Subject: Wearable chair for operating-theatre staff

Hello,

We supply theatre equipment to hospitals. Surgeons and scrub nurses stand for hours where no stool fits, and we want to offer them a wearable chair: a chairless chair worn behind the legs, which they sit back on wherever they stand. We expect to sell 100 sets a year.

It must carry a wearer of 120 kg, and either leg alone must bear him at every height and size setting. He should stand up, walk to the trolley and sit down again without touching a control, and nothing should drag on the floor. It has to last a full working day without a break for charging.

The seat height must adjust by at least 130 mm while the chair is worn, from a high perch downward. If it is lowered with someone on it, it should sink at no more than 0.5 m/s. A broken control must not let the wearer down.

One size has to serve a department: leg lengths that differ by 100 mm, waists of 750 to 1050 mm, and the staff's own shoes, up to 85 mm wide at the heel. From ankle to mid-thigh each leg of the device should be no more than 60 mm wide, so that the wearer's legs can pass each other. The whole set should weigh no more than 5.0 kg.

It will be wiped down with disinfectant every day. Gowns and fingers must be kept out of the joints, and whatever covers the joints and seats must come off for washing without tools.

We can pay about €1,800 a set, and no more than €5,000 for tooling. Processes and suppliers are up to you.

Kind regards

---

**What one leg has to hold**

The hard case is the whole wearer, 1.2 kN, on one leg at the lowest seat with both length settings drawn out. Everything else follows from how I hold the knee there.

A motor could hold it, but it needs a battery for a full day, and mass and price are both tight. I go passive.

A straight telescope from hip to floor is the simplest passive leg. It would need about 270 mm of extension, 150 for seat height and 120 for fit. But it cannot shorten in a stride unless it is unlocked at every step, and the wearer may not touch a control. So the leg gets a knee, 270 mm below the seat pivot at the shortest thigh setting.

At 80° of knee bend and the longest setting, the line from hip to floor passes 269.5 mm from the knee pin: 1.2 kN × 0.2695 m = 323 N m.

**A knee that lands on its stop**

I hold that torque with a bought locking gas spring, 80 mm stroke, rated 10 kN locked. Pinned straight to the thigh, it would lock the knee in walking too. Instead two arms of 63 mm turn on the knee pin and carry the spring's eye with two steel rings beside it. The thigh's knuckle lands on the rings and lifts off them freely. The stop stays where it was set, and the wearer walks and sits without thinking of it.

The spring acts 60 mm from the knee, so it takes 323 / 0.060 = 5.4 kN. Half that arm would put it past its rating. The rings push on the knuckle at 54 mm, with 323 / 0.054 = 6.0 kN.

At the bottom the cylinder lands on a 25 mm polyurethane buffer on the rod. That 5.4 kN squeezes it by 7 mm and leaves 8 mm of stroke, so the piston never bottoms.

The valve is opened by a Bowden cable from a finger lever under the seat. The lever's 9 mm crank swings 60° and pulls 9 mm of wire. The valve needs 30 N over 1.9 mm, so the wire needs 6 to 8 N before friction and the return spring. The lever has no latch: let go, or with a broken cable, the valve shuts and the seat holds. The sheath passes the knee on its outer side and enters the shank through a window in the side plate.

**Links and their sections**

The shank is two 3 mm plates of 6061, 29 mm apart, closed to a channel by a milled brace. The gas spring pushes their anchor down with 5.4 kN while the knee pin pulls up with 4.3 kN, so between them the plates are in tension at the front and in compression at the rear. Laser-cut plates suit this volume; a milled or cast shank would cost far more in machining or patterns.

The lower bar is 25 × 25 × 2 mm tube, sliding between two acetal rails. At the longest setting 65 mm stays inside them. At the rails' lower end it bends with 76 N m, and its stop-pin slot lies just there; the slotted section has about 1,030 mm³, which gives 74 MPa, and about 80 with the axial load, where 6061-T6 yields at 240. Steel pins of 6 mm hold the rails and dowel the plates. The worst one carries about 1.9 kN, so these are solid 42CrMo4.

The thigh is a 30 × 30 × 4 mm tube with a 7075 bar sliding in it. The hip load across the thigh is 323 / 0.33 = 0.98 kN. At the longest setting only 41 mm of bar is left in the tube, and the tube's mouth presses on it with 0.98 × 156 / 41 = 3.7 kN. The milled 7075 knuckle is bonded into the tube's lower end and bolted by two fitted 8 mm pins, 30 mm apart. If the bond carried nothing, the worse pin would take 8.4 kN, or 140 MPa in double shear across its threaded ends.

Each length setting is a pair of spring buttons in a row of four holes at 20 mm pitch, so thigh and shank each give 60 mm.

**Floor, foot and shoe**

I could send the load into the shoe, but then every shoe becomes a structural part. Each leg stands on its own 50 mm swivel foot behind the heel, at 1,200 N / 1,963 mm² = 0.6 MPa, and the shoe only tows it.

At the lowest seat, with the hips 200 mm ahead of the foot, the lower bar leans about 40°. The foot's ball allows only 24°. I therefore set the stud 24° back from the bar, which leaves 16°.

Shoe and foot come nearer and part again as he steps and sits, so one rigid tow bar will not do. Two stainless channels of 148 and 108 mm fold at an apex pin, and a torsion spring opens them to a reach of 255 mm, so the foot lands well behind the heel. A tension spring at the knee folds the hanging leg and lifts the foot. The shoe sits in a plastic yoke with a strap under the sole and a ratchet strap over the instep.

**Seat, cloth and belt**

The seat is a 4 mm plate bent to a saddle under 25 mm of foam. Its hip block runs on forward as a keel, whose toe lands on the thigh bar 42 to 50 mm from the pivot, so weight on the front edge goes straight into the leg. The cover is held by a drawcord. Zipped sleeves close in the knee and the gas spring, with a folding gusset behind the knee. The belt carries only the device's weight. Its band is tacked at the back, runs free through the side loops and adjusts at both ends of the buckle.

**Making a hundred sets**

€5,000 of tooling rules out a family of moulds. The yoke and its wings are cut from polypropylene sheet, and the yoke is bent hot round a form. Plates, links and seat are laser-cut, and those that need it are bent; knuckles and blocks are milled, pins turned, cloth cut flat and sewn. Gas spring, swivel foot, buckles, pressed-in bushes and release lever are bought. The alloy-steel pins are nickelled, and the sheet links are stainless, for the daily wiping. All the aluminium must be anodised for it too; in the model only the hip block is.

In assembly the rails are laid on the lower bar and get their pins, and the left plate is screwed to these. Brace, knee and anchor pins and the finished thigh link are stacked on that plate, and the right plate closes the leg. Knee and anchor pins stand 0.25 mm proud of each plate, so their screws seat on the pin and cannot clamp the joint. The bare leg is proof-loaded before its sleeve goes on. To change a gas spring, the pins at its two ends are drawn out sideways, and it leaves at the open rear.

**Against the brief**

- 120 kg on either leg: to be tested. The sums above leave margin; every leg gets a proof load.
- Sit, stand and walk without a control: met by the free-landing stop, except for a long walk from the highest perch, as follows.
- Nothing drags: missed near the highest perch. There the fold spring can bend the knee only to its stop; I estimate 7 mm of clearance with the heel 150 mm forward, and scuffing beyond 200 mm. For a longer walk the stop is set lower, by a control. A gas spring that opens less must lower the highest perch by 150 − 130 = 20 mm; a walking trial then shows whether a full stride clears.
- A day without charging: met, nothing is powered.
- Seat height, 130 mm: met, 150 mm before the buffer is touched. The lower perch leaves 130 mm with nothing to spare, to be measured at the shortest length setting.
- Sinking at 0.5 m/s: to be tested. The worst case is one leg just above the buffer: its spring takes 4.9 kN; it is damped to 0.1 m/s at 5 kN, and the seat moves 4.1 times as fast, so about 0.41 m/s.
- Broken control: met for a broken cable, which leaves the valve shut; missed for a wire that jams while pulled, which would let the seat sink on its damping. Each leg needs a second lever and wire, coupled so that the valve opens only while both are pulled.
- Leg length, 100 mm: met, 120 mm.
- Waist, 750 to 1050 mm: met, about 700 to 1200 mm; the pad's ends lap on a slim waist.
- Shoe, 85 mm: met, 96 mm between the nut heads.
- Width, 60 mm: met, 51 mm over the sleeve's trim.
- Mass, 5.0 kg: missed. I estimate 2 × 2.7 + 0.3 = 5.7 kg. Would the buyer accept that, plus the second levers and further covers?
- Joints covered: missed. The seat pivot, the heel links and a slit in front of the knee stay open. Each needs a cloth cover that zips or ties on, and must not catch as the joint folds.
- Covers washable without tools: met by zips and drawcords.
- Disinfectant: to be tested.
- €1,800 and €5,000: not costed. Sheet, bar and bought parts, with no moulds, help with both, but quotes must show it before release.

Two weak spots remain at low seats. With the shoe close to the floor foot, the heel links can meet the shank at about 60° of knee bend and throw him off balance, unless he sets that shoe forward first. The links must be redesigned to fold clear of the shank at every seat height, wherever that shoe stands. And at the lowest setting the buffer lets the leg shorten by up to 30 mm under full load; it must be made stiffer.

The model that follows has none of these changes yet. Next come:

1. The new heel links, second levers, covers, lower perch and stiffer buffer: drawn, built and tried. All five hold up release.
2. The buyer's answer on mass and the quotes for price and tooling, which hold it up too.

design.py (build123d, millimetres) builds the pieces and their assembly, and ends with product, the parts list, where each made piece names the folder of its shop programs. Its other words: bodies: what moves as one, the first standing still; joins: how the copies of a body hold; joints: a tree, each at 0 in the pose drawn; cables: drawn only; order: each copy with the way it comes from, and how far; show: about six seconds of the product at work; stands: false if it is held, hung or bolted down; in_place: wound, tied or threaded where it sits; carries: the load of its use; yearly: how many are made in a year; spec: the ratings, loads, sizes and flows of such a product; drives: what moves each axis; tools: tool points with their payload. Part 1 of 4:

FILE: design.py
"""Wearable chair: two jointed legs whose knees swing freely down to a sitting stop, which a locking gas spring sets; they hang from a waist belt and are tied to the shoes."""

import cmath
import functools
import math
from types import SimpleNamespace

from build123d import *


WEARER = 120  # kg; either leg alone bears him, at any height and length setting

# ---- Stance
LEG_Y = 120  # each leg from the middle
STEP = 42
SHANK_LEAN, THIGH_LEAN, SEAT_SLOPE, RING_RISE = 18, 6, 50, 16
REAR_RISE = (35, 43)  # right, left: the rear heel link's back above level
FRONT_DIP = (29, 44)
YOKE_DIP = (0, -4)
TOE_OUT = (-6, 32)

# ---- Swivel foot, M10
PAD_D, PAD_H, SOLE_T, BALL_D, BALL_Z = 50, 17, 2, 15, 12
STUD_TILT = 24  # as far as the socket lets the stud lean
STUD_LEAN = -6  # it leans back in the high perch, so that the pad still lies flat under the lowest seat
STUD_NUT, STUD_SEAT, STUD_TIP = 17, 22, 34  # along the stud from the ball

# ---- Lower bar: square tube 25 x 25 x 2, with a foot block in its end
BAR, BAR_WALL, BAR_L = 25, 2, 197
BALL_IN_BAR = (10, -37)
ROOT_PIN = (5, 16)
BLOCK_SCREW_Z, FOOT_SPIGOT, FOOT_SPIGOT_L = 22, 20.4, 30
FOOT_SPIGOT_X = FOOT_SPIGOT / 2 + BAR_WALL - BAR / 2  # it lies against the back wall, where its screw clamps it
ROOT_CLEAR = 6.6  # the link's pin runs in the block alone, and passes free through the tube

# ---- Length settings
PITCH, SETTINGS = 20, 4
TRAVEL = PITCH * (SETTINGS - 1)
BUTTON_D, BUTTON_HOLE, BUTTON_L, BUTTON_END, BUTTON_ROUND = 9.9, 10, 4.5, 12, 2.5  # the nose
DISH_LAND, DISH_ANGLE = 1.4, 120  # each hole is dished from outside, for a fingertip
BODY_D, BODY_L, BUTTON_BORE, BUTTON_DEEP, BUTTON_STROKE = 11.9, 5.5, 9, 4, 4.7
CAGE_D, CAGE_HOLE, CAGE_L, GUIDE_BORE = 14.95, 15, 28.6, 12
SPRING_D, SPRING_WIRE, SPRING_COILS, SPRING_FREE = 8.5, 0.7, 8, (36, 29)  # in the shank, in the thigh
PRESSED = BUTTON_L + 0.1

# ---- Shank: origin at the knee, z up the lower bar
CRANK, BAR_FOOT = 50, -490
SHANK_SET = 2 * PITCH  # drawn out by this much from its shortest
GAP, PLATE_T, KNEE_R = 29, 3, 15
PLATE_W, PLATE_FOOT = 48, -378
PLATE_WINDOW = [(-58, -115), (-24, -115), (-11, -40), (-24, -40)]  # the sheath's way in
PLATE_SLOTS, PLATE_SLOT_W = [(-216, -130), (-368, -337)], 16  # for lightness; the upper one gives the squeezed buffer room
RAIL_L, RAIL_T, RAIL_LIP, RAIL_PLAY, RAIL_X = 99, 9.8, 2, 0.2, 17.5
RAIL_PINS, RAIL_HOLES, RAIL_HOLE_D = (7, 62, 92), (21, 46, 77), 15  # the holes are for lightness
BRACE_FOOT, BRACE_LEAN, BRACE_PITCH, BRACE_R, BRACE_T = (-18, -140), 11, 60, 5, 3
ANCHOR = (-CRANK, -244)
SHANK_STOP_Z, STOP_PIN_D, STOP_PIN_L = -345, 6, 40
SHANK_BUTTON_Z = BAR_FOOT + BAR_L - BUTTON_END
SHANK_HOLES = [SHANK_BUTTON_Z + SHANK_SET - k * PITCH for k in range(SETTINGS)]
SHANK_PINS = [(-CRANK + way * RAIL_X, PLATE_FOOT + z) for way in (1, -1) for z in RAIL_PINS]

# ---- Knee: two arms on the knee pin carry the gas spring's eye and two stop rings; the thigh link lands on the rings, and lifts off them freely
KNEE_STRAIGHT, KNEE_STOP = 4, 80  # the knee's bend with its nose on the brace, and at the lowest seat
LEVER_TIP, ARM_T, ARM_R, ARM_WAIST = (-32, 54), 2.5, 11, 12
STOP_RING_D, STOP_SEAT_R, NOSE_AT, NOSE_R = 16, 8.5, 18, 4
# A tension spring folds the hanging leg toward its stop, and so lifts the foot in a stride
FOLD_EAR, FOLD_EAR_R, FOLD_ANCHOR = (-18, 7.5), 4.5, (-21, -124)  # on the thigh; on the shank
FOLD_PIN, EAR_PIN_L = 3, 20
FOLD_D, FOLD_WIRE, FOLD_COILS, FOLD_FREE = 11.5, 1.7, 40, 86

# ---- Pins and bushes
PIN_D, PIN_HOLE, PIN_TAP, PIN_CHAMFER = 5.96, 6, 11, 0.3
BLIND_TAPS = {4: (7.2, 8.4), 5: (9.3, 10.7)}  # thread and drilled depth in each end of a solid pin
KNEE_HOLE, HIP_HOLE, PIVOT_PLAY = 12, 8, 0.04
SHEET_ROOM = 0.25  # end play for thick sheet at each side of a pivot, so that its screws seat on the pin and never clamp the joint
BUSH_WALL, BUSH_L, BUSH_FLANGE_T, KNEE_FLANGE, HIP_FLANGE = 1, 10, 1, 20, 15  # flanged polymer bushes, sold oversize for H7 seats
KNEE_SEAT, HIP_SEAT = (d + 2 * BUSH_WALL for d in (KNEE_HOLE, HIP_HOLE))
BARREL_D, BARREL_L, BARREL_HOLE = 5, 4.8, 5.2  # sleeve nuts M4
LEAD, M4_PASS, M4_CLEAR, M4_SINK = 0.5, 4.2, 4.5, 9

# ---- Thigh: origin at the knee, z up the tube; square tube 30 x 30 x 4
THIGH = 270
TUBE, TUBE_WALL, TUBE_R, TUBE_FOOT, TUBE_TOP = 30, 4, 2, 63, 215
CORE = TUBE - 2 * TUBE_WALL - 0.6  # the bar is milled to this, which slides in any tube within its tolerance
SPIGOT = TUBE - 2 * TUBE_WALL - 0.3  # the knuckle is bonded in with structural epoxy, and two fitted pins bolt it
THIGH_BAR_FOOT, THIGH_BAR_TOP, BAR_HEAD_W, BAR_HEAD_D = 114, 259.5, 25, 24
THIGH_STOP_Z = 208
THIGH_BUTTON_Z = THIGH_BAR_FOOT + BUTTON_END
BAR_POCKET = (140, 214, 13, 7.5)  # from, to, wide, deep
SHOULDER_W, SHOULDER_H, KNUCKLE_NOOK = 27, 6, 4.5  # the tube's end stands on the shoulders
FORK_W, FORK_ROOTS, FORK_SAW = 12, (-20, -12), 80  # the slot's floor at the gas spring's eye, and at the fold spring
KNUCKLE_POCKET = (14, 52, 14, 8)  # from, to, wide, deep
SPIGOT_TIP, SPIGOT_BORE, TUBE_PINS, TUBE_PIN_D = 112, (12, 34), (73, 103), 8
CHEEK_T, CHEEK_R, CHEEK_W, CHEEK_PIN_X, CHEEK_PIN_Z, CHEEK_FOOT = 4, 11, 26, 6, 250, 243
OVER_PLATES, OVER_CHEEKS, SPIGOT_R = GAP + 2 * PLATE_T, BAR_HEAD_W + 2 * CHEEK_T, 2
KNEE_PIN_L, HIP_PIN_L = OVER_PLATES + 2 * SHEET_ROOM, OVER_CHEEKS + 2 * SHEET_ROOM
BUTTON_Y = (GAP / 2, TUBE / 2 - TUBE_WALL)  # where the buttons' shoulders rest, in the shank and in the thigh
SPRING_L = [2 * (y - BODY_L + BUTTON_DEEP) for y in BUTTON_Y]
MIDDLE_WALL = [y - BODY_L - BUTTON_STROKE for y in BUTTON_Y]  # half of the wall that guides the spring and stops the buttons

# ---- Locking gas spring 10/28, rod down; its release head has its origin on the anchor pin, z up the rod
GAS_OPEN, GAS_STROKE, GAS_D, GAS_ROD, GAS_BODY = 294, 80, 28, 10, 160
GAS_EYE_W, GAS_EYE_R, GAS_NECK = 10, 10, 23
BUFFER_D, BUFFER_BORE, BUFFER_L, BUFFER_SEAT_T, NUT_H = 25, 9.6, 25, 3, 5  # polyurethane, 95 Shore A; the rated load squeezes it by 7, and 8 of stroke are then left
HEAD_W, HEAD_R, HEAD_BACK, HEAD_TOP, ROD_END, VALVE_TIP = 16, 10.5, -12, 36, 26, 20.5
WINDOW_W, WINDOW_Z = 5, (9, 24)
ROCKER_T, ROCKER_PIVOT, ROCKER_SWING, CABLE_X, TAIL_TOP = 4, (-7, 15), 18, 21, 8.5
ROCKER_PIN, ROCKER_HOLE, VALVE_D, VALVE_TRAVEL = 3, 3.1, 4, 2.1
ARM_END, ARM_Z, SLIT_W = 25.5, 28, 1.6
RETURN_D, RETURN_WIRE, RETURN_COILS, RETURN_FREE = 6, 0.6, 12, 28
SHEATH_D, BRACKET_T, BRACKET_Z, BRACKET_GAP = 4, 1.5, 201, 7

# ---- Release lever, under the seat's outer front corner: x down the seat, y outward
RELEASE_AT, RELEASE_SIZE, RELEASE_SWING, RELEASE_LEVER_T = (70, 36), (36, 18, 16), 60, 7  # along the seat and across it
RELEASE_PIVOT, RELEASE_SCREWS, RELEASE_NOSE = (12, -3), [(-13, -4.5), (-3, -4.5)], (-26, 5)
RELEASE_CRANK = 9  # from the pivot to the wire's nipple

# ---- Seat: origin at its pivot, x down the slope
HIP_W, HIP_R, HIP_H, HIP_BACK = 22.8, 10, 23, -26
HIP_STOPS = (28, 118)  # seat to thigh link, closed and open
KEEL_END, KEEL_TOE, TOE_R = 62, (42, 50), 3  # the hip block runs on under the plate; its toe lands on the thigh bar this far from the pivot
HIP_HOLES, HIP_HOLE_D = [(-13, 3.5), (-6.5, 14.5), (6.5, 14.5), (48.5, -2)], 10  # for lightness
SEAT_SCREWS = [(s, y) for s in (-19, 37) for y in (-5.5, 5.5)]
SEAT_T, SEAT_HALF, SEAT_CORNER, SEAT_EDGE_R = 4, 56, 16, 1.5  # edges that webbing or the wearer meets are rounded
SEAT_FLAT, SEAT_ROLL, SEAT_FALL = (-29, 11), 40, (30, 24)  # the middle facet; radius and angles of the rear and front ones
PLATE_ENDS = (-76, 100)
SEAT_WINDOWS = [(-70, -55, 0, 28), (-70, -55, 37, 18), (-24, 6, 32, 34), (-11, 6, 0, 16), (33, 50, 32, 34), (72, 93, 0, 24), (73, 92, 34, 26)]  # from, to, middle, wide
FOAM_T, CLOTH, KEY_SLOT = 25, 1, (29, 18)  # the foam is slotted over the seat screws
RIM_R, CREASE_R, DART = 5, 2, 1.8
HEM_R, HEM_RUN, CORD_D, END_HEM, SIDE_HEM = 3, 10, 2, 76, (-27, 3)  # the skirt's hems under the plate, which carry the drawcord
SKIRT_SEAM = -44
STRAP_S, RING_UP = 42, 18  # along the seat; the thigh ring's origin above the plate
LUG_RUN, LUG_L, LUG_BAR, LUG_SLOT = (60, 75), 64, 6, (54, 4)  # the slotted lugs that the thigh straps are looped through
HANGER_S, HANGER_SCREW_Y, HANGER_END, HANGER_HOLE = -60, 21, 15, 7
# How the drawcord's two ends hang from the seat's corner, down to their knot: place and heading
CORD_ENDS = [[((-14, 3, -40), (-0.3, 0, -1)), ((-22, 0, -86), (0, 0, -1)), ((-10, 0, -104), (0.9, 0, -0.4)), ((4, 0, -112), (0.8, 0, -0.6))], [((-6, 2, -40), (-0.1, 0, -1)), ((-10, 2, -103), (0, 0, -1))]]

# ---- Sleeve, on the shank's axes: five panels, cut flat, wrapped and lapped
SLEEVE_Z, SLEEVE_W, SLEEVE_R, SEAM_LAP = (-378, 184), 48, 15, 6
SLEEVE_BACK, CREASE, KNEE_FRONT = -80, (-19, -205), (26, -5)  # the crease over the rails is a lapped seam
LOWER_SEAM = [(-85, -108), (-62, -121), (-2, -4)]  # from the back to the slit at the knee
GUSSET_PEAK = (-71, 28)
THIGH_SLEEVE, NECK_Z, UPPER_SEAM = (-30, 26.5), 84, [(-1, 4), (-5, 76)]  # on the thigh's axes
OPENING_W, TRIM_HALF, PATCH_T = 12, 22, 0.5  # the back stands open above the gusset
BINDING_W, ZIP_W, ZIP_PULL_Z, TAB_H, TAB_REACH = 12, 14, 140, (12, 27), (55, 36)
ANKLE_PATCH_Z, THIGH_PATCH = (-364, -250), (-9, 115, 10, 58)
SHANK_LINER, SHANK_LINER_AT = (30, 36, 6), (-48, -156)
THIGH_LINER, THIGH_LINER_AT = (18, 14, 8), (2, 90)  # between the tube's screws
STITCH_ROWS, STITCH_START, THREAD_D = (2, 5), (SLEEVE_BACK + SLEEVE_R, -119), 0.6  # the gusset's seams are top-stitched twice

# ---- Heel links: stainless channels
LINK_T, REAR_W, FRONT_W = 1.5, 29, 33
REAR_ROOT, REAR_APEX, REAR_WEB = (0, 34.5), (146, 10), (20, 148)  # above the underside of the back
REAR_WALL, APEX_STOP = (12, 16), 18
FRONT_L, FRONT_ROOF, FRONT_LIP = 108, 8.3, 7
FRONT_HOLES, FRONT_HOLE_D, FRONT_HOLE_PITCH, FRONT_HOLE_FIRST = 6, 10, 14, 12
# A torsion spring on the apex pin opens the links, so that the foot lands a set way behind the heel
COIL_WIRE, COIL_D, COIL_TURNS, COIL_PITCH, COIL_PRELOAD = 1.8, 10, 11, 1.85, 30
COIL_HOOK, COIL_HOOK_HOLE, COIL_HOOK_R, COIL_LEG, COIL_Y = (-28, -1), 2.2, 2.7, 30, -10.7  # from the apex pin

# ---- Shoe binding: origin where heel pin and swivel cross, behind the yoke
HEEL_R, HEEL_FOOT, HEEL_STOPS, SWIVEL_STOP = 8, -13, (-65, 65), 35
HEEL_T, HEEL_W, SWIVEL_EYE = 2, 20, 7
CUP_AT, CUP_TILT = (26, -2), 16  # the middle of the yoke's inside, at the heel; its arms slope down
YOKE_T, YOKE_H, YOKE_HALF, YOKE_R = 3, 30, 52, 34
YOKE_SCREWS, HEEL_SCREWS = (42, 74), (-3, 7)  # along the arms; up the back
WING_T, INSTEP_AT, INSTEP_RISE, INSTEP_SIDE, BUCKLE_SCREW = 2, (128, -25), 58, 52, 30
SOLE_X, SOLE_SLOT_Z, WING_FOOT, SOLE_Z = 126, -44, -58, -72  # the strap under the sole

# ---- Harness
WEB_T, WIDE, NARROW, BAR_R = 1.5, 50, 25, 2  # webbing; the bars of buckles and ladder locks
BELT_AT, BELT_TILT = (237, 0, 1002), 16
BELT_H, BELT_T, BELT_BACK, BELT_R, BELT_END, BELT_HEM, TAPE_W = 86, 10, -145, 135, 382, 12, 6
LOOP_FIRST, LOOP_PITCH, SIDE_LOOPS = 160, 70, 3  # and one in the middle of the back
BUCKLE_BAR, PLUG_BAR = 32, 27
# The band is tacked at the back only, and runs free in its loops; the pad's ends lap under a buckle that adjusts at both sides, for girths of 700 to 1200
BELT_SPARE = 130
THIGH_LAP, END_LAP = 40, 30  # ends that are sewn back on themselves
NIP = (9, WEB_T + 0.4)  # from the bar that an adjustable strap wraps to the bar that pinches its tail
TABS, TAB_LAP, TAB_DROP, LOCK_PITCH = (-122, -66, 66, 122), 40, 22, 14
THIGH_RING = [(66, -90, 70), (164, -90, 45), (230, -4, 45), (222, 54, 45), (164, 90, 70), (66, 90, 70)]  # from the seat's rim
CUSHION_H, CUSHION_T, CUSHION_SPAN = 80, 6, (-92, 84)
# Hangers, right to left: where each passes the seat's rear edge, how steeply its tail leaves the lock, and the tail's folds (straight, bend, skew, radius)
HANGERS = {
    "Right outer hanger": ((-14, -26), 28, [(42, -24, 26, 30), (12, 32, -6, 86), (58, 0, 0, 0)]),
    "Right inner hanger": ((-14, 22), 32, [(15, -39, -27, 30), (14, 51, 13, 44), (44, 0, 0, 0)]),
    "Left inner hanger": ((-10, -24), 22, [(15, -120, -36, 22), (16, 93, -45, 33), (140, 0, 0, 0)]),
    "Left outer hanger": ((-16, 30), 48, [(15, -61, 17, 45), (14, 98, -25, 80), (126, 0, 0, 0)]),
}

UP = (Align.CENTER, Align.CENTER, Align.MIN)
DOWN = (Align.CENTER, Align.CENTER, Align.MAX)
NEAR, FAR = Rot(90, 0, 0), Rot(-90, 0, 0)  # a part's +z turned to -y, and to +y


def sin(a):
    return math.sin(math.radians(a))


def cos(a):
    return math.cos(math.radians(a))


def tan(a):
    return math.tan(math.radians(a))


def bearing(a, b):
    return math.degrees(math.atan2(b[1] - a[1], b[0] - a[0]))


def belted(*wheels):
    """The face inside an outline that runs anticlockwise round circles (x, y, r); r < 0 is a hollow, none a sharp corner."""
    wheels = [(*w, 0)[:3] for w in wheels]
    ways = [bearing(a, b) + math.degrees(math.asin((a[2] - b[2]) / math.dist(a[:2], b[:2]))) for a, b in zip(wheels, wheels[1:] + wheels[:1])]
    on = lambda w, way: Vector(w[0] + w[2] * sin(way), w[1] - w[2] * cos(way))
    edges = []
    for k, w in enumerate(wheels):
        if w[2]:
            turn = (ways[k] - ways[k - 1]) % math.copysign(360, w[2])
            edges.append(Edge.make_three_point_arc(on(w, ways[k - 1]), on(w, ways[k] - turn / 2), on(w, ways[k])))
        edges.append(Edge.make_line(on(w, ways[k]), on(wheels[(k + 1) % len(wheels)], ways[k])))
    return Face(Wire(edges))


def nook(a, b, r):
    """The hollow wheel that blends two wheels of such an outline."""
    near, far, apart = a[2] + r + 0.05, b[2] + r + 0.05, math.dist(a[:2], b[:2])
    return *stepped(a, bearing(a, b) - spread(near, apart, far), near), -r


def spread(a, b, c):
    """A triangle's angle between its sides a and b."""
    return math.degrees(math.acos((a * a + b * b - c * c) / (2 * a * b)))


def rounded(*corners):
    """The face inside anticlockwise corners (x, y), each rounded by its third number."""
    wheels = []
    for a, b, c in zip(corners[-1:] + corners[:-1], corners, corners[1:] + corners[:1]):
        turn = (bearing(b, c) - bearing(a, b) + 180) % 360 - 180
        r, way = math.copysign((*b, 0)[2], turn), bearing(a, b) + turn / 2 + 90
        wheels.append((b[0] + r / cos(turn / 2) * cos(way), b[1] + r / cos(turn / 2) * sin(way), r))
    return belted(*wheels)


class Track:
    """The run of a strap or bent sheet: straights (a length) and bends (radius, degrees to the left), ahead of its start and behind it."""

    def __init__(self, ahead, start=(0, 0, 0), behind=()):
        self.start, self.ahead, self.behind = start, list(ahead), list(behind)
        self.knots = [0]
        for way, legs in ((1, self.ahead), (-1, self.behind)):
            s = 0
            for leg in legs:
                s += way * self.length(leg)
                self.knots.append(s)
        self.knots.sort()

    @staticmethod
    def length(leg):
        return leg[0] * math.radians(abs(leg[1])) if isinstance(leg, tuple) else leg

    @staticmethod
    def legs(corners):
        """Straights and bends through corners (x, y, radius)."""
        legs, taken = [], 0
        for a, b, c in zip(corners, corners[1:], corners[2:]):
            turn = (bearing(b, c) - bearing(a, b) + 180) % 360 - 180
            setback = b[2] * tan(abs(turn) / 2)
            legs += [math.dist(a[:2], b[:2]) - taken - setback, (b[2], turn)]
            taken = setback
        return legs + [math.dist(corners[-2][:2], corners[-1][:2]) - taken]

    @classmethod
    def through(cls, corners):
        return cls(cls.legs(corners), (*corners[0][:2], bearing(corners[0], corners[1])))

    def at(self, s, left=0):
        """x, y and heading at s, so far to the left of the run."""
        (x, y, heading), way, rest = self.start, math.copysign(1, s), abs(s)
        for leg in (self.ahead if s >= 0 else self.behind) + [math.inf]:
            run = min(rest, self.length(leg))
            turn = way * leg[1] * run / self.length(leg) if isinstance(leg, tuple) else 0
            chord = 2 * leg[0] * sin(abs(turn) / 2) if turn else run
            x, y = x + way * chord * cos(heading + turn / 2), y + way * chord * sin(heading + turn / 2)
            heading, rest = heading + turn, rest - run
        return x - left * sin(heading), y + left * cos(heading), heading

    def place(self, s, left=0):
        x, y, heading = self.at(s, left)
        return Location((x, y, 0), heading)

    def band(self, a, b, span=None):
        """The face between two distances to the left of the run."""
        first, last = span or (self.knots[0], self.knots[-1])
        stops = [first, *(s for s in self.knots if first + 1e-6 < s < last - 1e-6), last]
        edges = [Edge.make_line(self.at(s, a)[:2], self.at(s, b)[:2]) for s in (first, last)]
        for left in (a, b):
            for s0, s1 in zip(stops, stops[1:]):
                p, m, q = (self.at(s, left) for s in (s0, (s0 + s1) / 2, s1))
                edges.append(Edge.make_three_point_arc(p[:2], m[:2], q[:2]) if abs(p[2] - q[2]) > 1e-6 else Edge.make_line(p[:2], q[:2]))
        return Face(Wire(edges))


def turned(*profile):
    """The half section (r, z) of a round piece, ready to revolve about z."""
    return Plane.XZ * rounded(*profile)


def cross_holes(d, *spots):
    """Holes along y at (x, z)."""
    return [Solid.make_cylinder(d / 2, 400, Plane((x, -200, z), z_dir=(0, 1, 0))) for x, z in spots]


def blind_hole(mouth, way, d, deep, drill, drilled):
    """A tapped hole: the thread at its major diameter, then the drill's hole and point."""
    section = turned((0, 0), (d / 2, 0), (d / 2, deep), (drill / 2, deep), (drill / 2, drilled), (0, drilled + 0.3 * drill))
    return Plane(mouth, z_dir=way) * Solid.revolve(section, 360, Axis.Z)


def dishes(frame, inside, wall, *spots):
    """The buttons' holes at (x, z) through a wall that begins at y = inside, each with its dish outside."""
    r, flare = BUTTON_HOLE / 2, (wall - DISH_LAND + 1) * tan(DISH_ANGLE / 2)
    cone = Solid.revolve(turned((0, -1), (r, -1), (r, DISH_LAND), (r + flare, wall + 1), (0, wall + 1)), 360, Axis.Z)
    return [frame * Pos(x, inside, z) * FAR * cone for x, z in spots]


def swung(point, angle):
    """A point (x, z), turned about the origin from x toward z."""
    return point[0] * cos(angle) - point[1] * sin(angle), point[0] * sin(angle) + point[1] * cos(angle)


def stepped(point, way, run):
    return point[0] + run * cos(way), point[1] + run * sin(way)


def end_edges(part, thickness):
    return part.edges().filter_by(lambda e: abs(e.length - thickness) < 1e-4 and e.geom_type == GeomType.LINE)


# ---- Where things lie

SEAT = Track([SEAT_FLAT[1], (SEAT_ROLL, -SEAT_FALL[1])], (0, HIP_H, 0), [-SEAT_FLAT[0], (SEAT_ROLL, -SEAT_FALL[0])])
BELT_HALF = [30, (BELT_R, 90), 12, (BELT_R, 55)]
BELT = Track(BELT_HALF, (BELT_BACK, 0, -90), BELT_HALF)
BELT_FRAME = Pos(BELT_AT) * Rot(0, -BELT_TILT, 0)
BELT_FACE = BELT_T + CLOTH
NIP_RUN = math.sqrt(math.hypot(*NIP) ** 2 - (2 * BAR_R + WEB_T) ** 2)  # a tail's straight from bar to bar, and how far it wraps past a half turn
NIP_WRAP = bearing((0, 0), (NIP_RUN, 2 * BAR_R + WEB_T)) - bearing((0, 0), NIP)
KNEE_BEND = SHANK_LEAN - THIGH_LEAN
CUP = Pos(CUP_AT[0], 0, CUP_AT[1]) * Rot(0, CUP_TILT, 0)
BRACE = Pos(BRACE_FOOT[0], 0, BRACE_FOOT[1]) * Rot(0, BRACE_LEAN, 0)
BRACE_SCREWS = [stepped(BRACE_FOOT, 90 - BRACE_LEAN, k * BRACE_PITCH) for k in range(3)]


def on_seat(s, up=0):
    """A frame on the seat plate's underside: x down the seat, z into the cushion."""
    x, z, heading = SEAT.at(s, up)
    return Pos(x, 0, z) * Rot(0, -heading, 0)


def release_place(side):
    """The middle of the release lever's body, on the right (-1) or the left (1); it is turned over for the right leg, so that y points outward."""
    return on_seat(RELEASE_AT[0], -RELEASE_SIZE[2] / 2) * Pos(0, side * RELEASE_AT[1], 0) * Rot(90 - 90 * side, 0, 0)


def on_belt(s, out, z=0):
    """A frame on the belt's outside: x down, z outward."""
    return BELT_FRAME * BELT.place(s, -out) * Pos(0, 0, z) * Location(Plane((0, 0, 0), x_dir=(0, 0, -1), z_dir=(0, -1, 0)))


SKIRT_OFF, CASING = RIM_R + CLOTH, CORD_D + 2 * CLOTH  # the skirt's inside beyond the plate's edge; the thickness of its hems


def adjustable(legs, way, spare=None):
    """A strap's run, threaded back through both bars of a buckle; its spare length lies on it."""
    back = [(leg[0] + WEB_T + NIP[1], -leg[1]) if isinstance(leg, tuple) else leg for leg in legs[-2:-6:-1]]
    tail = [max(legs[-1] - NIP[0], 0) + 4.5, *back]
    if spare:
        r, turn = tail[3]
        tail[3:] = [(r, math.copysign(math.degrees((spare - NIP[0] - sum(map(Track.length, tail[:3]))) / r), turn))]
    return [*legs, (BAR_R + WEB_T, way * (180 + NIP_WRAP)), NIP_RUN, (BAR_R, -way * NIP_WRAP), *tail]


def sewn_end(legs, lap):
    """A strap's run, folded back round the bar of a buckle socket; it is bar-tacked to itself on its last bend and beyond."""
    (r, turn), run, fold = legs[-2], legs[-1], BAR_R + WEB_T
    over, apart = r + WEB_T + NIP[1], math.hypot(run, r + fold)
    lean = math.degrees(math.acos((over - fold) / apart)) - bearing((0, 0), (r + fold, run))
    return [*legs, (fold, -180 - lean), math.sqrt(apart**2 - (over - fold) ** 2), (over, lean - turn), lap]


def looped(corners, way):
    """A strap's run from a lug of the seat plate through these corners, and its end: round the lug's bar, back through the slot and along itself."""
    bar, gap, close = (SEAT_T / 2 - RING_UP, -way * (LUG_RUN[1] - LUG_BAR / 2)), NIP[1] - WEB_T, (10, 20)
    r = math.hypot(LUG_BAR / 2 - SEAT_EDGE_R, SEAT_T / 2 - SEAT_EDGE_R) + SEAT_EDGE_R
    heading = bearing(bar, corners[0]) + way * math.degrees(math.asin(r / math.dist(bar, corners[0][:2])))
    start = stepped(bar, heading - way * 90, r)
    legs = Track.legs([start, *corners])
    slant = (r * (1 + cos(close[1])) - close[0] * (1 - cos(close[1])) - gap) / sin(close[1])
    lap = legs[0] - slant * cos(close[1]) - (r + close[0]) * sin(close[1])
    return legs, (*start, heading), [(r, way * (180 + close[1])), slant, (close[0], -way * close[1]), lap, (legs[1][0] - gap, -legs[1][1]), 15]


def thigh_tracks():
    """The inside of the outer and the inner thigh strap, from the seat's lugs to the buckle's bars, and the cushion under the buckle."""
    a, b = THIGH_RING[1:3]
    way, middle = bearing(a, b), ((a[0] + b[0]) / 2, (a[1] + b[1]) / 2)
    bars = [stepped(middle, way, s) for s in (-BUCKLE_BAR, PLUG_BAR)]
    (outer, *outer_end), (inner, *inner_end) = looped([*THIGH_RING[:2], bars[0]], 1), looped([*THIGH_RING[:1:-1], bars[1]], -1)
    cushion = Track([inner[-1] + PLUG_BAR, (inner[-2][0], -inner[-2][1])], (*middle, way), [outer[-1] + BUCKLE_BAR, outer[-2]])
    return Track(sewn_end(outer, THIGH_LAP), *outer_end), Track(adjustable(inner, 1), *inner_end), cushion


OUTER_STRAP, INNER_STRAP, THIGH_CUSHION = thigh_tracks()


def stand(k):
    """The frames of the right (0) or left (1) leg."""
    f = SimpleNamespace(k=k, out=(-1, 1)[k], side=("right", "left")[k])
    f.floor = Pos(-STEP * k, f.out * LEG_Y, 0)
    f.stud = f.floor * Pos(0, 0, BALL_Z) * Rot(0, STUD_LEAN, 0)
    f.bar = f.floor * Pos(0, 0, BALL_Z) * Rot(0, SHANK_LEAN, 0) * Pos(-BALL_IN_BAR[0], 0, -BALL_IN_BAR[1])
    f.shank = f.bar * Pos(CRANK, 0, -BAR_FOOT)
    f.thigh = f.shank * Rot(0, -KNEE_BEND, 0)
    f.seat = f.thigh * Pos(0, 0, THIGH) * Rot(0, SEAT_SLOPE - THIGH_LEAN, 0)
    f.ring = Pos((f.seat * on_seat(STRAP_S, RING_UP)).position) * Rot(0, -RING_RISE, 0) * Rot(180 * k, 0, 0)
    f.release = f.seat * release_place(f.out)
    tip = swung(LEVER_TIP, KNEE_BEND)
    f.gas_length = math.dist(ANCHOR, tip)
    f.head = f.shank * Pos(ANCHOR[0], 0, ANCHOR[1]) * Rot(0, 90 - bearing(ANCHOR, tip), 0)
    f.gas = f.head * Pos(0, 0, f.gas_length)
    f.fold = f.shank * Pos(FOLD_ANCHOR[0], 0, FOLD_ANCHOR[1]) * Rot(0, 90 - bearing(FOLD_ANCHOR, swung(FOLD_EAR, KNEE_BEND)), 0) * Pos(0, 0, FOLD_PIN / 2)
    f.root = f.bar * Pos(ROOT_PIN[0], 0, ROOT_PIN[1])
    f.rear = f.root * Rot(0, -SHANK_LEAN - REAR_RISE[k], 0) * Pos(-REAR_ROOT[0], 0, -REAR_ROOT[1])
    f.apex = f.rear * Pos(REAR_APEX[0], 0, REAR_APEX[1])
    f.front = f.apex * Rot(0, REAR_RISE[k] + FRONT_DIP[k], 0)
    f.heel = f.front * Pos(FRONT_L, 0, 0) * Rot(0, YOKE_DIP[k] - FRONT_DIP[k], 0)
    f.yoke = f.heel * Rot(0, 0, TOE_OUT[k])
    f.instep = f.yoke * Pos(INSTEP_AT[0], 0, INSTEP_AT[1]) * Rot(0, -INSTEP_RISE, 0) * Rot(180 * k, 0, 0)
    f.buttons = (f.shank * Pos(-CRANK, 0, SHANK_BUTTON_Z), f.thigh * Pos(0, 0, THIGH_BUTTON_Z))
    return f


LEGS = (stand(0), stand(1))
UNDER_HEM = on_seat(PLATE_ENDS[0] - SKIRT_OFF, -CASING - WEB_T / 2)  # the hangers pass under the cover's hem, clear of the plate
HANGER_AIMS = [(LEGS[k // 2].seat * UNDER_HEM * Pos(*aim, 0)).position for k, (aim, *_) in enumerate(HANGERS.values())]


def tab_frame(s, aim):
    """Each tab points down from the belt toward its hanger's place on the seat."""
    frame = on_belt(-s, BELT_FACE + WEB_T, -BELT_H / 2)
    return frame * Rot(0, 0, bearing((0, 0), tuple(Plane(frame).to_local_coords(aim))))


TAB_FRAMES = [tab_frame(s, aim) for s, aim in zip(TABS, HANGER_AIMS)]
LOCK_FRAMES = [frame * Pos(TAB_DROP + LOCK_PITCH, 0, WEB_T + BAR_R) for frame in TAB_FRAMES]


def both_sides(frame, half, *spots):
    """Places for screws, bushes or buttons that face out of both sides at (x, z): the near ones, then the far ones."""
    return [frame * Pos(x, way * half, z) * turn for way, turn in ((-1, NEAR), (1, FAR)) for x, z in spots]


# ---- Standard parts

BUTTON_HEADS = {4: (7.6, 2.2, 2.5), 5: (9.5, 2.75, 3)}  # ISO 7380: head, height, key


def make_screw(d, length):
    head, high, key = BUTTON_HEADS[d]
    with BuildPart() as screw:
        with BuildSketch(Plane.XZ):
            with BuildLine():
                Polyline((0.2 * head, high), (0, high), (0, -length), (0.38 * d, -length), (d / 2, 0.12 * d - length), (d / 2, 0), (head / 2, 0), (head / 2, 0.15 * high))
                ThreePointArc((head / 2, 0.15 * high), (0.38 * head, 0.68 * high), (0.2 * head, high))
            make_face()
        revolve(axis=Axis.Z)
        with BuildSketch(Plane.XY.offset(high)):
            RegularPolygon(key / 2, 6, major_radius=False)
        extrude(amount=-0.6 * high, mode=Mode.SUBTRACT)
    return screw.part


def make_countersunk_screw(length):
    with BuildPart() as screw:  # ISO 10642 M4
        revolve(turned((0, 0), (0, -length), (1.6, -length), (2, 0.4 - length), (2, -2.48), (4.48, 0)), Axis.Z)
        with BuildSketch():
            RegularPolygon(1.25, 6, major_radius=False)
        extrude(amount=-1.5, mode=Mode.SUBTRACT)
    return screw.part


def make_nut(d, flats, high, collar=0):
    with BuildPart() as nut:
        with BuildSketch():
            RegularPolygon(flats / 2, 6, major_radius=False)
        extrude(amount=high)
        revolve(turned((0, 0), (flats / 2, 0), (0.6 * flats, 0.08 * flats), (0.6 * flats, high - 0.08 * flats), (flats / 2, high), (0, high)), Axis.Z, mode=Mode.INTERSECT)
        if collar:
            with Locations((0, 0, high)):
                Cone(0.47 * flats, 0.4 * flats, collar, align=UP)
        Hole(d / 2)
    return nut.part


def make_ring(outer, bore, high):
    with BuildPart() as ring:
        Cylinder(outer / 2, high, align=UP)
        Hole(bore / 2)
    return ring.part


def make_dowel(d, length):
    with BuildPart() as dowel:
        Cylinder(d / 2, length, align=UP)
        chamfer(dowel.edges().filter_by(GeomType.CIRCLE), 0.1 * d)
    return dowel.part


def make_flanged_bush(bore, flange):
    with BuildPart() as bush:
        Cylinder(flange / 2, BUSH_FLANGE_T, align=UP)
        Cylinder(bore / 2 + BUSH_WALL, BUSH_L - BUSH_FLANGE_T, align=DOWN)
        Hole((bore + 0.04) / 2)
    return bush.part


def make_sleeve_nut():
    """Origin under its flat, slotted head."""
    with BuildPart() as nut:
        revolve(turned((0, BARREL_L), (0, -2), (4.5, -2, 1.5), (4.5, 0), (BARREL_D / 2, 0), (BARREL_D / 2, BARREL_L)), Axis.Z)
        Hole(4 / 2)
        with Locations((0, 0, -2)):
            Box(10, 1.2, 0.9, align=UP, mode=Mode.SUBTRACT)
    return nut.part


def collar(d, neck, flange, thick):
    """A screw draws its neck down on metal; its flange keeps what lies round the neck."""
    with BuildPart() as bush:
        Cylinder(d / 2, neck, align=DOWN)
        with Locations((0, 0, -neck)):
            Cylinder(flange / 2, thick, align=DOWN)
        Hole(M4_PASS / 2)
    return bush.part


# ---- Foot and lower bar


def make_foot_sole():
    """The foot's own anti-slip disc."""
    with BuildPart() as sole:
        revolve(turned((0, 0), (PAD_D / 2, 0, 1), (PAD_D / 2, SOLE_T), (0, SOLE_T)), Axis.Z)
    return sole.part


def make_foot_pad():
    with BuildPart() as pad:
        revolve(turned((0, SOLE_T), (PAD_D / 2, SOLE_T), (PAD_D / 2, 6, 2), (11, PAD_H, 3), (0, PAD_H)), Axis.Z)
        with Locations((0, 0, BALL_Z)):
            Sphere(BALL_D / 2 + 0.05, mode=Mode.SUBTRACT)
            Cone(4.4, 4.4 + 10 * tan(STUD_TILT), 10, align=UP, mode=Mode.SUBTRACT)
    return pad.part


def make_foot_stud():
    with BuildPart() as stud:
        Sphere(BALL_D / 2)
        Cylinder(4, 11, align=UP)
        with BuildSketch(Plane.XY.offset(11)):
            RegularPolygon(7, 6, major_radius=False)
        extrude(amount=5)
        with Locations((0, 0, 16)):
            Cylinder(5, STUD_TIP - 16, align=UP)
    return stud.part


STUD_AXIS = Pos(BALL_IN_BAR[0], 0, BALL_IN_BAR[1]) * Rot(0, STUD_LEAN - SHANK_LEAN, 0)
STUD_HOLE = ((STUD_AXIS * Pos(0, 0, STUD_SEAT)).position, Plane(STUD_AXIS).z_dir, 10, 14.5, 8.5, 17.5)
BLOCK_SCREW_HOLE = ((BAR_WALL - BAR / 2, 0, BLOCK_SCREW_Z), (1, 0, 0), 4, 9.5, 3.3, 11)


def make_foot_block():
    seat = [(STUD_AXIS * Pos(x, 0, STUD_SEAT)).position for x in (-9, 9)]
    with BuildPart() as block:
        with BuildSketch(Plane.XZ):
            add(rounded((-BAR / 2, 0), (-BAR / 2, -5, 3), *((p.X, p.Z, 1) for p in seat), (BAR / 2, -3, 3), (BAR / 2, 0)))
        extrude(amount=BAR / 2, both=True)
        with BuildSketch():
            with Locations((FOOT_SPIGOT_X, 0)):
                RectangleRounded(FOOT_SPIGOT, FOOT_SPIGOT, SPIGOT_R)
        extrude(amount=FOOT_SPIGOT_L)
        chamfer(block.edges().group_by(Axis.Z)[-1], LEAD)
        add([*cross_holes(PIN_HOLE, ROOT_PIN), blind_hole(*STUD_HOLE), blind_hole(*BLOCK_SCREW_HOLE)], mode=Mode.SUBTRACT)
    return block.part


def box_tube(size, wall, r=1):
    with BuildSketch() as section:
        RectangleRounded(*size, r)
        Rectangle(size[0] - 2 * wall, size[1] - 2 * wall, mode=Mode.SUBTRACT)
    return section.sketch


SHANK_SLOT = (SHANK_STOP_Z - BAR_FOOT - SHANK_SET, SHANK_STOP_Z - BAR_FOOT - SHANK_SET + TRAVEL)
SHANK_SLOT_W, THIGH_SLOT_W = 6.4, 4.4


def make_lower_bar():
    with BuildPart() as bar:
        extrude(box_tube((BAR, BAR), BAR_WALL), BAR_L)
        with BuildSketch(Plane.XZ):
            with Locations(ROOT_PIN):
                Circle(ROOT_CLEAR / 2)
            with Locations((0, BAR_L - BUTTON_END)):
                Circle(CAGE_HOLE / 2)
        extrude(amount=BAR, both=True, mode=Mode.SUBTRACT)
        with BuildSketch(Plane.YZ):
            with Locations((0, sum(SHANK_SLOT) / 2)):
                SlotCenterToCenter(TRAVEL, SHANK_SLOT_W, rotation=90)  # front and back, so that the side walls keep the shear
        extrude(amount=BAR, both=True, mode=Mode.SUBTRACT)
        with Locations(Plane((-BAR / 2, 0, BLOCK_SCREW_Z), z_dir=(-1, 0, 0))):
            Hole(M4_CLEAR / 2, BAR_WALL + 1)
    return bar.part


def make_button():
    """Origin on its shoulder. A fingertip in the dish sinks the nose right under the wall."""
    r, body, seat = BUTTON_D / 2, BODY_D / 2, BUTTON_DEEP - BODY_L
    with BuildPart() as button:
        revolve(turned((0, BUTTON_L), (0, seat), (BUTTON_BORE / 2, seat), (BUTTON_BORE / 2, -BODY_L), (body, -BODY_L), (body, 0), (r, 0), (r, BUTTON_L, BUTTON_ROUND)), Axis.Z)
    return button.part


def make_shank_spring():
    return make_ring(SPRING_D, SPRING_D - 2 * SPRING_WIRE, SPRING_L[0])


def make_thigh_spring():
    return make_ring(SPRING_D, SPRING_D - 2 * SPRING_WIRE, SPRING_L[1])


def make_button_cage():
    """It passes through the lower bar, and guides the buttons right up to the side plates."""
    with BuildPart() as cage:
        Cylinder(CAGE_D / 2, CAGE_L)
        chamfer(cage.edges().filter_by(GeomType.CIRCLE), PIN_CHAMFER)
        with Locations(Pos(0, 0, CAGE_L / 2), Rot(180, 0, 0) * Pos(0, 0, CAGE_L / 2)):
            CounterBoreHole(BUTTON_BORE / 2, GUIDE_BORE / 2, CAGE_L / 2 - MIDDLE_WALL[0])
    return cage.part


# ---- Shank


def make_side_plate_left():
    """A triangle of two bars runs from the knee to the part that holds the gas spring's anchor and the rails."""
    rear, front = -CRANK - PLATE_W / 2, -CRANK + PLATE_W / 2
    with BuildPart() as plate:
        with BuildSketch(Plane.XZ):
            add(belted((0, 0, KNEE_R), (rear + 80, -150, 80), (rear + 5, PLATE_FOOT + 5, 5), (front - 5, PLATE_FOOT + 5, 5), (front + 150, -225, -150)))
            add(rounded(*((*corner, 6) for corner in PLATE_WINDOW)), mode=Mode.SUBTRACT)
            for low, high in PLATE_SLOTS:
                with Locations((-CRANK, (low + high) / 2)):
                    SlotOverall(high - low, PLATE_SLOT_W, rotation=90, mode=Mode.SUBTRACT)
            with Locations((0, 0), ANCHOR):
                Circle(KNEE_HOLE / 2, mode=Mode.SUBTRACT)
            with Locations(*SHANK_PINS):
                Circle(PIN_HOLE / 2, mode=Mode.SUBTRACT)
            with Locations(*BRACE_SCREWS):
                Circle(M4_CLEAR / 2, mode=Mode.SUBTRACT)
            with Locations(FOLD_ANCHOR):
                Circle(FOLD_PIN / 2, mode=Mode.SUBTRACT)
        extrude(amount=PLATE_T / 2, both=True)
        add(dishes(Location(), -PLATE_T / 2, PLATE_T, *((-CRANK, z) for z in SHANK_HOLES)), mode=Mode.SUBTRACT)
    return plate.part


def make_side_plate_right():
    with BuildPart() as plate:
        mirror(make_side_plate_left(), about=Plane.XZ)
    return plate.part


BRACE_TAP = (4, 10.5, 3.3, 12)
BRACE_HOLES = [((0, way * GAP / 2, k * BRACE_PITCH), (0, -way, 0), *BRACE_TAP) for way in (-1, 1) for k in range(len(BRACE_SCREWS))]


def make_shank_brace():
    """Origin on its lowest screw. With the side plates it makes a channel, which keeps side loads off the gas spring; its top stops the knee from straightening."""
    scoop = 6.5
    x, run = BRACE_R - BRACE_T - scoop, math.sqrt((BRACE_R + scoop + 0.1) ** 2 - (BRACE_T + scoop - BRACE_R) ** 2)
    back = [wheel for z in (2 * BRACE_PITCH, BRACE_PITCH) for wheel in ((0, z, BRACE_R), (x, z - run, -scoop), (x, z - BRACE_PITCH + run, -scoop))]
    with BuildPart() as brace:
        with BuildSketch(Plane.XZ):
            add(belted((0, 0, BRACE_R), *back))
        extrude(amount=GAP / 2, both=True)
        add([blind_hole(*hole) for hole in BRACE_HOLES], mode=Mode.SUBTRACT)
    return brace.part


STOP_SEAT = (STOP_PIN_D + 0.1, STOP_PIN_L / 2 + 0.3 - BAR / 2 - RAIL_PLAY)  # the stop pin is shut in between the two rails


def make_guide_rail():
    """Origin on the lower bar's axis; the groove guides the bar sideways too."""
    face = BAR / 2 + RAIL_PLAY
    with BuildPart() as rail:
        with BuildSketch():
            with Locations((face - RAIL_LIP, 0)):
                Rectangle(RAIL_T + RAIL_LIP, GAP, align=(Align.MIN, Align.CENTER))
            Rectangle(2 * face, 2 * face, mode=Mode.SUBTRACT)
        extrude(amount=RAIL_L)
        add(cross_holes(PIN_HOLE, *((RAIL_X, z) for z in RAIL_PINS)), mode=Mode.SUBTRACT)
        with Locations(Plane((face, 0, SHANK_STOP_Z - PLATE_FOOT), z_dir=(-1, 0, 0))):
            Hole(STOP_SEAT[0] / 2, STOP_SEAT[1])
        with Locations(*(Plane((face, 0, z), z_dir=(-1, 0, 0)) for z in RAIL_HOLES)):
            Hole(RAIL_HOLE_D / 2, RAIL_T)
    return rail.part


TAP_DRILLS = {4: 3.3, 5: 4.2}
CROSS_PIN, LINK_PIN = (PIN_D, GAP, 4), (PIN_D, FRONT_W, 4)
KNEE_PIN, HIP_PIN = ((d - PIVOT_PLAY, length, 5) for d, length in ((KNEE_HOLE, KNEE_PIN_L), (HIP_HOLE, HIP_PIN_L)))
ARM_Y = SPIGOT / 2 + BUSH_FLANGE_T + 0.05  # the inside of the stop arms
LEVER_PIN = (KNEE_HOLE - PIVOT_PLAY, 2 * (ARM_Y + ARM_T), 5)
# Solid steel pins dowel the side plates, the hip cheeks and the thigh tube; they are a little short, so that their screws nip
RAIL_PIN, CHEEK_PIN, TUBE_PIN = ((d, span - 0.2, tap) for d, span, tap in ((PIN_D, OVER_PLATES, 4), (PIN_D, OVER_CHEEKS, 4), (TUBE_PIN_D - PIVOT_PLAY, TUBE, 5)))


def pin(d, length, tap, solid=False):
    """Tapped from both ends, so that one key holds it while the other turns."""
    with BuildPart() as body:
        Cylinder(d / 2, length)
        chamfer(body.edges().filter_by(GeomType.CIRCLE), PIN_CHAMFER)
        if solid:
            deep, drilled = BLIND_TAPS[tap]
            add([blind_hole((0, 0, way * length / 2), (0, 0, -way), tap, deep, TAP_DRILLS[tap], drilled) for way in (-1, 1)], mode=Mode.SUBTRACT)
        else:
            Hole(TAP_DRILLS[tap] / 2)
            with Locations(Pos(0, 0, length / 2), Rot(180, 0, 0) * Pos(0, 0, length / 2)):
                Cylinder(tap / 2, PIN_TAP, align=DOWN, mode=Mode.SUBTRACT)
    return body.part


def make_cross_pin():
    return pin(*CROSS_PIN)


def make_link_pin():
    return pin(*LINK_PIN)


def make_knee_pin():
    return pin(*KNEE_PIN)


def make_lever_pin():
    return pin(*LEVER_PIN)


def make_rail_pin():
    return pin(*RAIL_PIN, solid=True)


def make_cheek_pin():
    return pin(*CHEEK_PIN, solid=True)


def make_tube_pin():
    return pin(*TUBE_PIN, solid=True)


def make_hip_pin():
    return pin(*HIP_PIN)


EYE_SPACER = (16, KNEE_HOLE + 0.2, (GAP - HEAD_W) / 2 - 0.1)
STOP_RING = (STOP_RING_D, KNEE_HOLE + 0.1, ARM_Y - GAS_EYE_W / 2 - 0.1 - SHEET_ROOM)


def make_eye_spacer():
    return make_ring(*EYE_SPACER)


def make_stop_ring():
    return make_ring(*STOP_RING)


def make_stop_arm():
    """Origin on the knee pin. It keeps the stop rings at their radius while the thigh link is lifted off them."""
    hub, tip, r = (0, 0, ARM_R), (*LEVER_TIP, ARM_R), 40
    way, middle = bearing(hub, tip), (LEVER_TIP[0] / 2, LEVER_TIP[1] / 2)
    waists = [(*stepped(middle, way + side, ARM_WAIST / 2 + r), -r) for side in (-90, 90)]
    with BuildPart() as arm:
        with BuildSketch(Plane.XZ):
            add(belted(hub, waists[0], tip, waists[1]))
            with Locations((0, 0), LEVER_TIP):
                Circle(KNEE_HOLE / 2, mode=Mode.SUBTRACT)
        extrude(amount=ARM_T / 2, both=True)
    return arm.part


FOLD_L = math.dist(FOLD_ANCHOR, swung(FOLD_EAR, KNEE_BEND)) - FOLD_PIN


def make_fold_spring():
    """Hooked on a pin in the knuckle's slot, and on one through the side plates."""
    return make_ring(FOLD_D, FOLD_D - 2 * FOLD_WIRE, FOLD_L)


# ---- Gas spring and release

PISTON_SEAT, PISTON_L = GAS_BODY - 14, 10  # from the cylinder's eye, with the rod right out

def make_gas_cylinder():
    """Origin at its eye."""
    floor, bore = PISTON_SEAT - PISTON_L - GAS_STROKE, GAS_ROD / 2 + 0.03
    with BuildPart() as cylinder:
        with BuildSketch(Plane.XZ):
            add(belted((0, 0, GAS_EYE_R), (-GAS_EYE_R, -GAS_NECK - 1), (GAS_EYE_R, -GAS_NECK - 1)))
            Circle((KNEE_HOLE + 0.05) / 2, mode=Mode.SUBTRACT)
        extrude(amount=GAS_EYE_W / 2, both=True)
        revolve(turned((0, -GAS_NECK), (0, -floor), (12.5, -floor), (12.5, -PISTON_SEAT), (bore, -PISTON_SEAT), (bore, -GAS_BODY), (GAS_D / 2, -GAS_BODY, 2), (GAS_D / 2, -GAS_NECK, 3)), Axis.Z)
    return cylinder.part


def make_gas_rod():
    """Origin at the release head's eye; M10 x 1 at its end."""
    piston, r, bore = GAS_OPEN - PISTON_SEAT, GAS_ROD / 2, VALVE_D / 2 + 0.03
    with BuildPart() as rod:
        revolve(turned((0, piston + PISTON_L), (0, ROD_END + 16), (bore, ROD_END + 16), (bore, ROD_END), (r - LEAD, ROD_END), (r, ROD_END + LEAD), (r, piston), (12.47, piston), (12.47, piston + PISTON_L)), Axis.Z)
    return rod.part


BUFFER_SEAT = (BUFFER_D, GAS_ROD + 0.3, BUFFER_SEAT_T)
BUFFER_FOOT = HEAD_TOP + NUT_H + BUFFER_SEAT_T


def make_rod_buffer():
    """The cylinder lands on it at the lowest seat, so that the stop's load takes the same way as the lock's."""
    return make_ring(BUFFER_D, BUFFER_BORE, BUFFER_L)


def make_buffer_seat():
    return make_ring(*BUFFER_SEAT)


def make_valve_pin():
    with BuildPart() as valve:
        Cylinder(VALVE_D / 2, ROD_END + 16 - VALVE_TIP - VALVE_TRAVEL, align=UP)
    return valve.part


ROD_HOLE = ((0, 0, HEAD_TOP), (0, 0, -1), 10, 11.6, 9, 13.3)
FERRULE_D, FERRULE_DEEP, WIRE_HOLE = 5, 5, 2
TAIL = (CABLE_X, TAIL_TOP - 3.5)


def make_release_head():
    """The wire is laid in through the slit in its arm, and the sheath's ferrule then drops into its seat."""
    with BuildPart() as head:
        with BuildSketch(Plane.XZ):
            add(belted((0, 0, HEAD_R), (HEAD_R + 3.5, ARM_Z - 3.5, -3.5), (ARM_END - 1, ARM_Z + 1, 1), (ARM_END - 1, HEAD_TOP - 1, 1), (HEAD_BACK + 2, HEAD_TOP - 2, 2), (HEAD_BACK + 10, WINDOW_Z[0] - 1, 10)))
            Circle(KNEE_SEAT / 2, mode=Mode.SUBTRACT)
            with Locations(ROCKER_PIVOT):
                Circle(ROCKER_PIN / 2, mode=Mode.SUBTRACT)
        extrude(amount=HEAD_W / 2, both=True)
        with BuildSketch(Plane.YZ):
            with Locations((0, sum(WINDOW_Z) / 2)):
                SlotOverall(WINDOW_Z[1] - WINDOW_Z[0], WINDOW_W, rotation=90)
        extrude(amount=30, both=True, mode=Mode.SUBTRACT)
        add(blind_hole(*ROD_HOLE), mode=Mode.SUBTRACT)
        with Locations((CABLE_X, 0, HEAD_TOP)):
            CounterBoreHole(WIRE_HOLE / 2, FERRULE_D / 2, FERRULE_DEEP, 10)
            Box(10, SLIT_W, 20, align=(Align.MIN, Align.CENTER, Align.CENTER), mode=Mode.SUBTRACT)
    return head.part


def make_rocker():
    """The wire's Z-end lifts its tail against the return spring, and its nose presses the valve pin."""
    with BuildPart() as rocker:
        with BuildSketch(Plane.XZ):
            add(belted((*ROCKER_PIVOT, 4), (9, 7.5, -3), (15, TAIL[1], 2), (CABLE_X + 2, TAIL[1] - 1.5, 2), (CABLE_X + 3, TAIL_TOP - 1, 1), (CABLE_X - 3, TAIL_TOP + 1, -1), (12.5, 12, 4), (0, VALVE_TIP - 3, 3)))
            with Locations(ROCKER_PIVOT):
                Circle(ROCKER_HOLE / 2, mode=Mode.SUBTRACT)
            with Locations(TAIL):
                Circle(WIRE_HOLE / 2, mode=Mode.SUBTRACT)
        extrude(amount=ROCKER_T / 2, both=True)
    return rocker.part


def make_return_spring():
    """It stands round the wire, and draws it back so that the valve shuts."""
    return make_ring(RETURN_D, RETURN_D - 2 * RETURN_WIRE, ARM_Z - TAIL_TOP)


def make_release_bracket():
    """The stop bolt holds its ears; the sheath slides between its back and the thigh tube."""
    back = -TUBE / 2 - BRACKET_GAP
    half = [TUBE / 2 - BRACKET_T, (BRACKET_T, 90), 8 - back - BRACKET_T]
    with BuildPart() as bracket:
        extrude(Plane.XY.offset(BRACKET_Z) * Track(half, (back, 0, -90), half).band(0, -BRACKET_T), TUBE_TOP - BRACKET_Z, dir=(0, 0, 1))
        fillet(end_edges(bracket.part, BRACKET_T).group_by(Axis.X)[-1], 5)
        add(cross_holes(M4_PASS, (0, THIGH_STOP_Z)), mode=Mode.SUBTRACT)
    return bracket.part


def make_release_body():
    """Origin in its middle. Its nose is the adjuster that sets the cable's free play."""
    long, wide, high = RELEASE_SIZE
    with BuildPart() as body:
        with BuildSketch():
            RectangleRounded(long, wide, 3)
        extrude(amount=high / 2, both=True)
        with BuildSketch():
            with Locations((1, 0)):
                Rectangle(long, wide, align=(Align.MIN, Align.CENTER))
            with Locations(RELEASE_PIVOT):
                Circle(2, mode=Mode.SUBTRACT)
        extrude(amount=RELEASE_LEVER_T / 2 + 0.1, both=True, mode=Mode.SUBTRACT)
        with Locations(Pos(RELEASE_NOSE) * Rot(0, 90, 0)):
            Cylinder(3.5, -long / 2 - RELEASE_NOSE[0], align=UP)
        with Locations(*RELEASE_SCREWS):
            Hole(M4_PASS / 2)
    return body.part


def make_release_lever():
    """It sets the seat's height only. It has no latch: the valve shuts when the finger lets go, and a knock presses it onto its body."""
    (x, y), side = RELEASE_PIVOT, RELEASE_SIZE[1] / 2 + 0.1
    with BuildPart() as lever:
        with BuildSketch():
            add(belted((x, y, 5), (x - 4, side + 0.5, 4), (-20, side + 13, -9), (-31, side + 6, 1.5), (-19, side + 8, 8), (1, side - 3, -3)))
            with Locations(RELEASE_PIVOT):
                Circle(2.05, mode=Mode.SUBTRACT)
        extrude(amount=RELEASE_LEVER_T / 2, both=True)
    return lever.part


# ---- Thigh


FORK_END = FOLD_EAR[1] + 2  # where the saw that cuts the fold spring's slot stops


def knuckle_outline():
    """The front, which is in tension, runs into the spigot without a step. Behind are the seat of the stop rings and the fold spring's ear, below is the nose."""
    half, boss, hub, ear = SPIGOT / 2, BRACE_SCREWS[-1], (0, 0, KNEE_R), (*FOLD_EAR, FOLD_EAR_R)
    nose = (*stepped((0, 0), bearing((0, 0), boss) + spread(NOSE_AT, math.hypot(*boss), NOSE_R + BRACE_R) - KNEE_STRAIGHT, NOSE_AT), NOSE_R)
    tip = [(half, SPIGOT_TIP - LEAD), (half - LEAD, SPIGOT_TIP), (LEAD - half, SPIGOT_TIP), (-half, SPIGOT_TIP - LEAD)]
    seat = stepped(LEVER_TIP, 180, STOP_SEAT_R - STOP_RING_D / 2)
    lips = [(*stepped(seat, way, STOP_SEAT_R + 1.55), 1.5) for way in (26, -32)]
    back = [(-half - KNUCKLE_NOOK, TUBE_FOOT, -KNUCKLE_NOOK), lips[0], (*seat, -STOP_SEAT_R), lips[1], (-KNEE_R - 15, 32, -15), (-KNEE_R - 6, FOLD_EAR[1] + 10.5, -6)]
    return belted(hub, nook(hub, nose, KNUCKLE_NOOK), nose, hub, (half + 60, TUBE_FOOT, -60), *tip, *back, ear)


def make_knee_knuckle():
    low, high, wide, deep = KNUCKLE_POCKET
    with BuildPart() as knuckle:
        with BuildSketch(Plane.XZ):
            add(knuckle_outline())
        extrude(amount=SHOULDER_W / 2, both=True)
        with BuildSketch(Plane.XZ.offset(SPIGOT / 2), Plane.XZ.offset(-SPIGOT / 2 - SHOULDER_H)):
            Rectangle(100, 3 * SPIGOT_TIP)
            with Locations((-KNEE_R, TUBE_FOOT)):
                Rectangle(50, SHOULDER_H, align=(Align.MIN, Align.MAX), mode=Mode.SUBTRACT)
        extrude(amount=SHOULDER_H, mode=Mode.SUBTRACT)
        with BuildSketch(*both_sides(Location(), SPIGOT / 2, (0, (low + high) / 2))):
            SlotOverall(high - low, wide, rotation=90)
        extrude(amount=-deep, mode=Mode.SUBTRACT)
        with BuildSketch(Plane.XZ):
            with Locations((FORK_ROOTS[0], 0)):
                Rectangle(40, 2 * SPIGOT_TIP, align=(Align.MAX, Align.CENTER))
            with Locations((FORK_ROOTS[1] - FORK_SAW / 2, FORK_END - 30)):
                SlotCenterToCenter(60, FORK_SAW, rotation=90)
        extrude(amount=FORK_W / 2, both=True, mode=Mode.SUBTRACT)
        add([*cross_holes(KNEE_SEAT, (0, 0)), *cross_holes(FOLD_PIN, FOLD_EAR), *cross_holes(TUBE_PIN_D, *TUBE_PIN_SPOTS)], mode=Mode.SUBTRACT)
        r, floor = SPIGOT_BORE[0] / 2, SPIGOT_TIP - SPIGOT_BORE[1]
        revolve(turned((0, floor - 0.6 * r), (r, floor), (r, SPIGOT_TIP), (0, SPIGOT_TIP)), Axis.Z, mode=Mode.SUBTRACT)
    return knuckle.part


TUBE_PIN_SPOTS = [(0, z) for z in TUBE_PINS]
THIGH_HOLES = [THIGH_BUTTON_Z + k * PITCH for k in range(SETTINGS)]


def make_thigh_tube():
    with BuildPart() as tube:
        extrude(Pos(0, 0, TUBE_FOOT) * box_tube((TUBE, TUBE), TUBE_WALL, TUBE_R), TUBE_TOP - TUBE_FOOT)
        for side in (0, 180):
            add(dishes(Rot(0, 0, side), BUTTON_Y[1], TUBE_WALL, *((0, z) for z in THIGH_HOLES)), mode=Mode.SUBTRACT)
        add(cross_holes(TUBE_PIN_D, *TUBE_PIN_SPOTS), mode=Mode.SUBTRACT)
        add(cross_holes(M4_PASS, (0, THIGH_STOP_Z)), mode=Mode.SUBTRACT)
    return tube.part


CHEEK_PINS = [(x, CHEEK_PIN_Z) for x in (-CHEEK_PIN_X, CHEEK_PIN_X)]


def thigh_bar_outline():
    """The head is wider than the shaft, for the cheeks' pins."""
    side = [(CORE / 2, THIGH_BAR_FOOT, 0), (CORE / 2 + 10, CHEEK_FOOT - 6, -10), (BAR_HEAD_D / 2, CHEEK_FOOT, 0), (BAR_HEAD_D / 2, THIGH_BAR_TOP, 0)]
    return belted(*side, *((-x, z, r) for x, z, r in side[::-1]))


def make_thigh_bar():
    """Milled all round to slide in the tube; the hip block's toe stops on its front, and its rear flank on its end."""
    low, high, wide, deep = BAR_POCKET
    with BuildPart() as bar:
        with BuildSketch(Plane.XZ):
            add(thigh_bar_outline())
        extrude(amount=CORE / 2, both=True)
        with Locations((0, 0, CHEEK_FOOT)):
            Box(BAR_HEAD_D, BAR_HEAD_W, THIGH_BAR_TOP - CHEEK_FOOT, align=UP)
        with BuildSketch(Plane.XZ):
            with Locations(*CHEEK_PINS):
                Circle(PIN_HOLE / 2)
            with Locations((0, THIGH_STOP_Z - TRAVEL / 2)):
                SlotCenterToCenter(TRAVEL, THIGH_SLOT_W, rotation=90)
        extrude(amount=BAR, both=True, mode=Mode.SUBTRACT)
        with BuildSketch(*both_sides(Location(), CORE / 2, (0, (low + high) / 2))):
            SlotOverall(high - low, wide, rotation=90)
        extrude(amount=-deep, mode=Mode.SUBTRACT)
        with Locations(*both_sides(Location(), CORE / 2, (0, THIGH_BUTTON_Z))):
            CounterBoreHole(BUTTON_BORE / 2, GUIDE_BORE / 2, CORE / 2 - MIDDLE_WALL[1])
    return bar.part
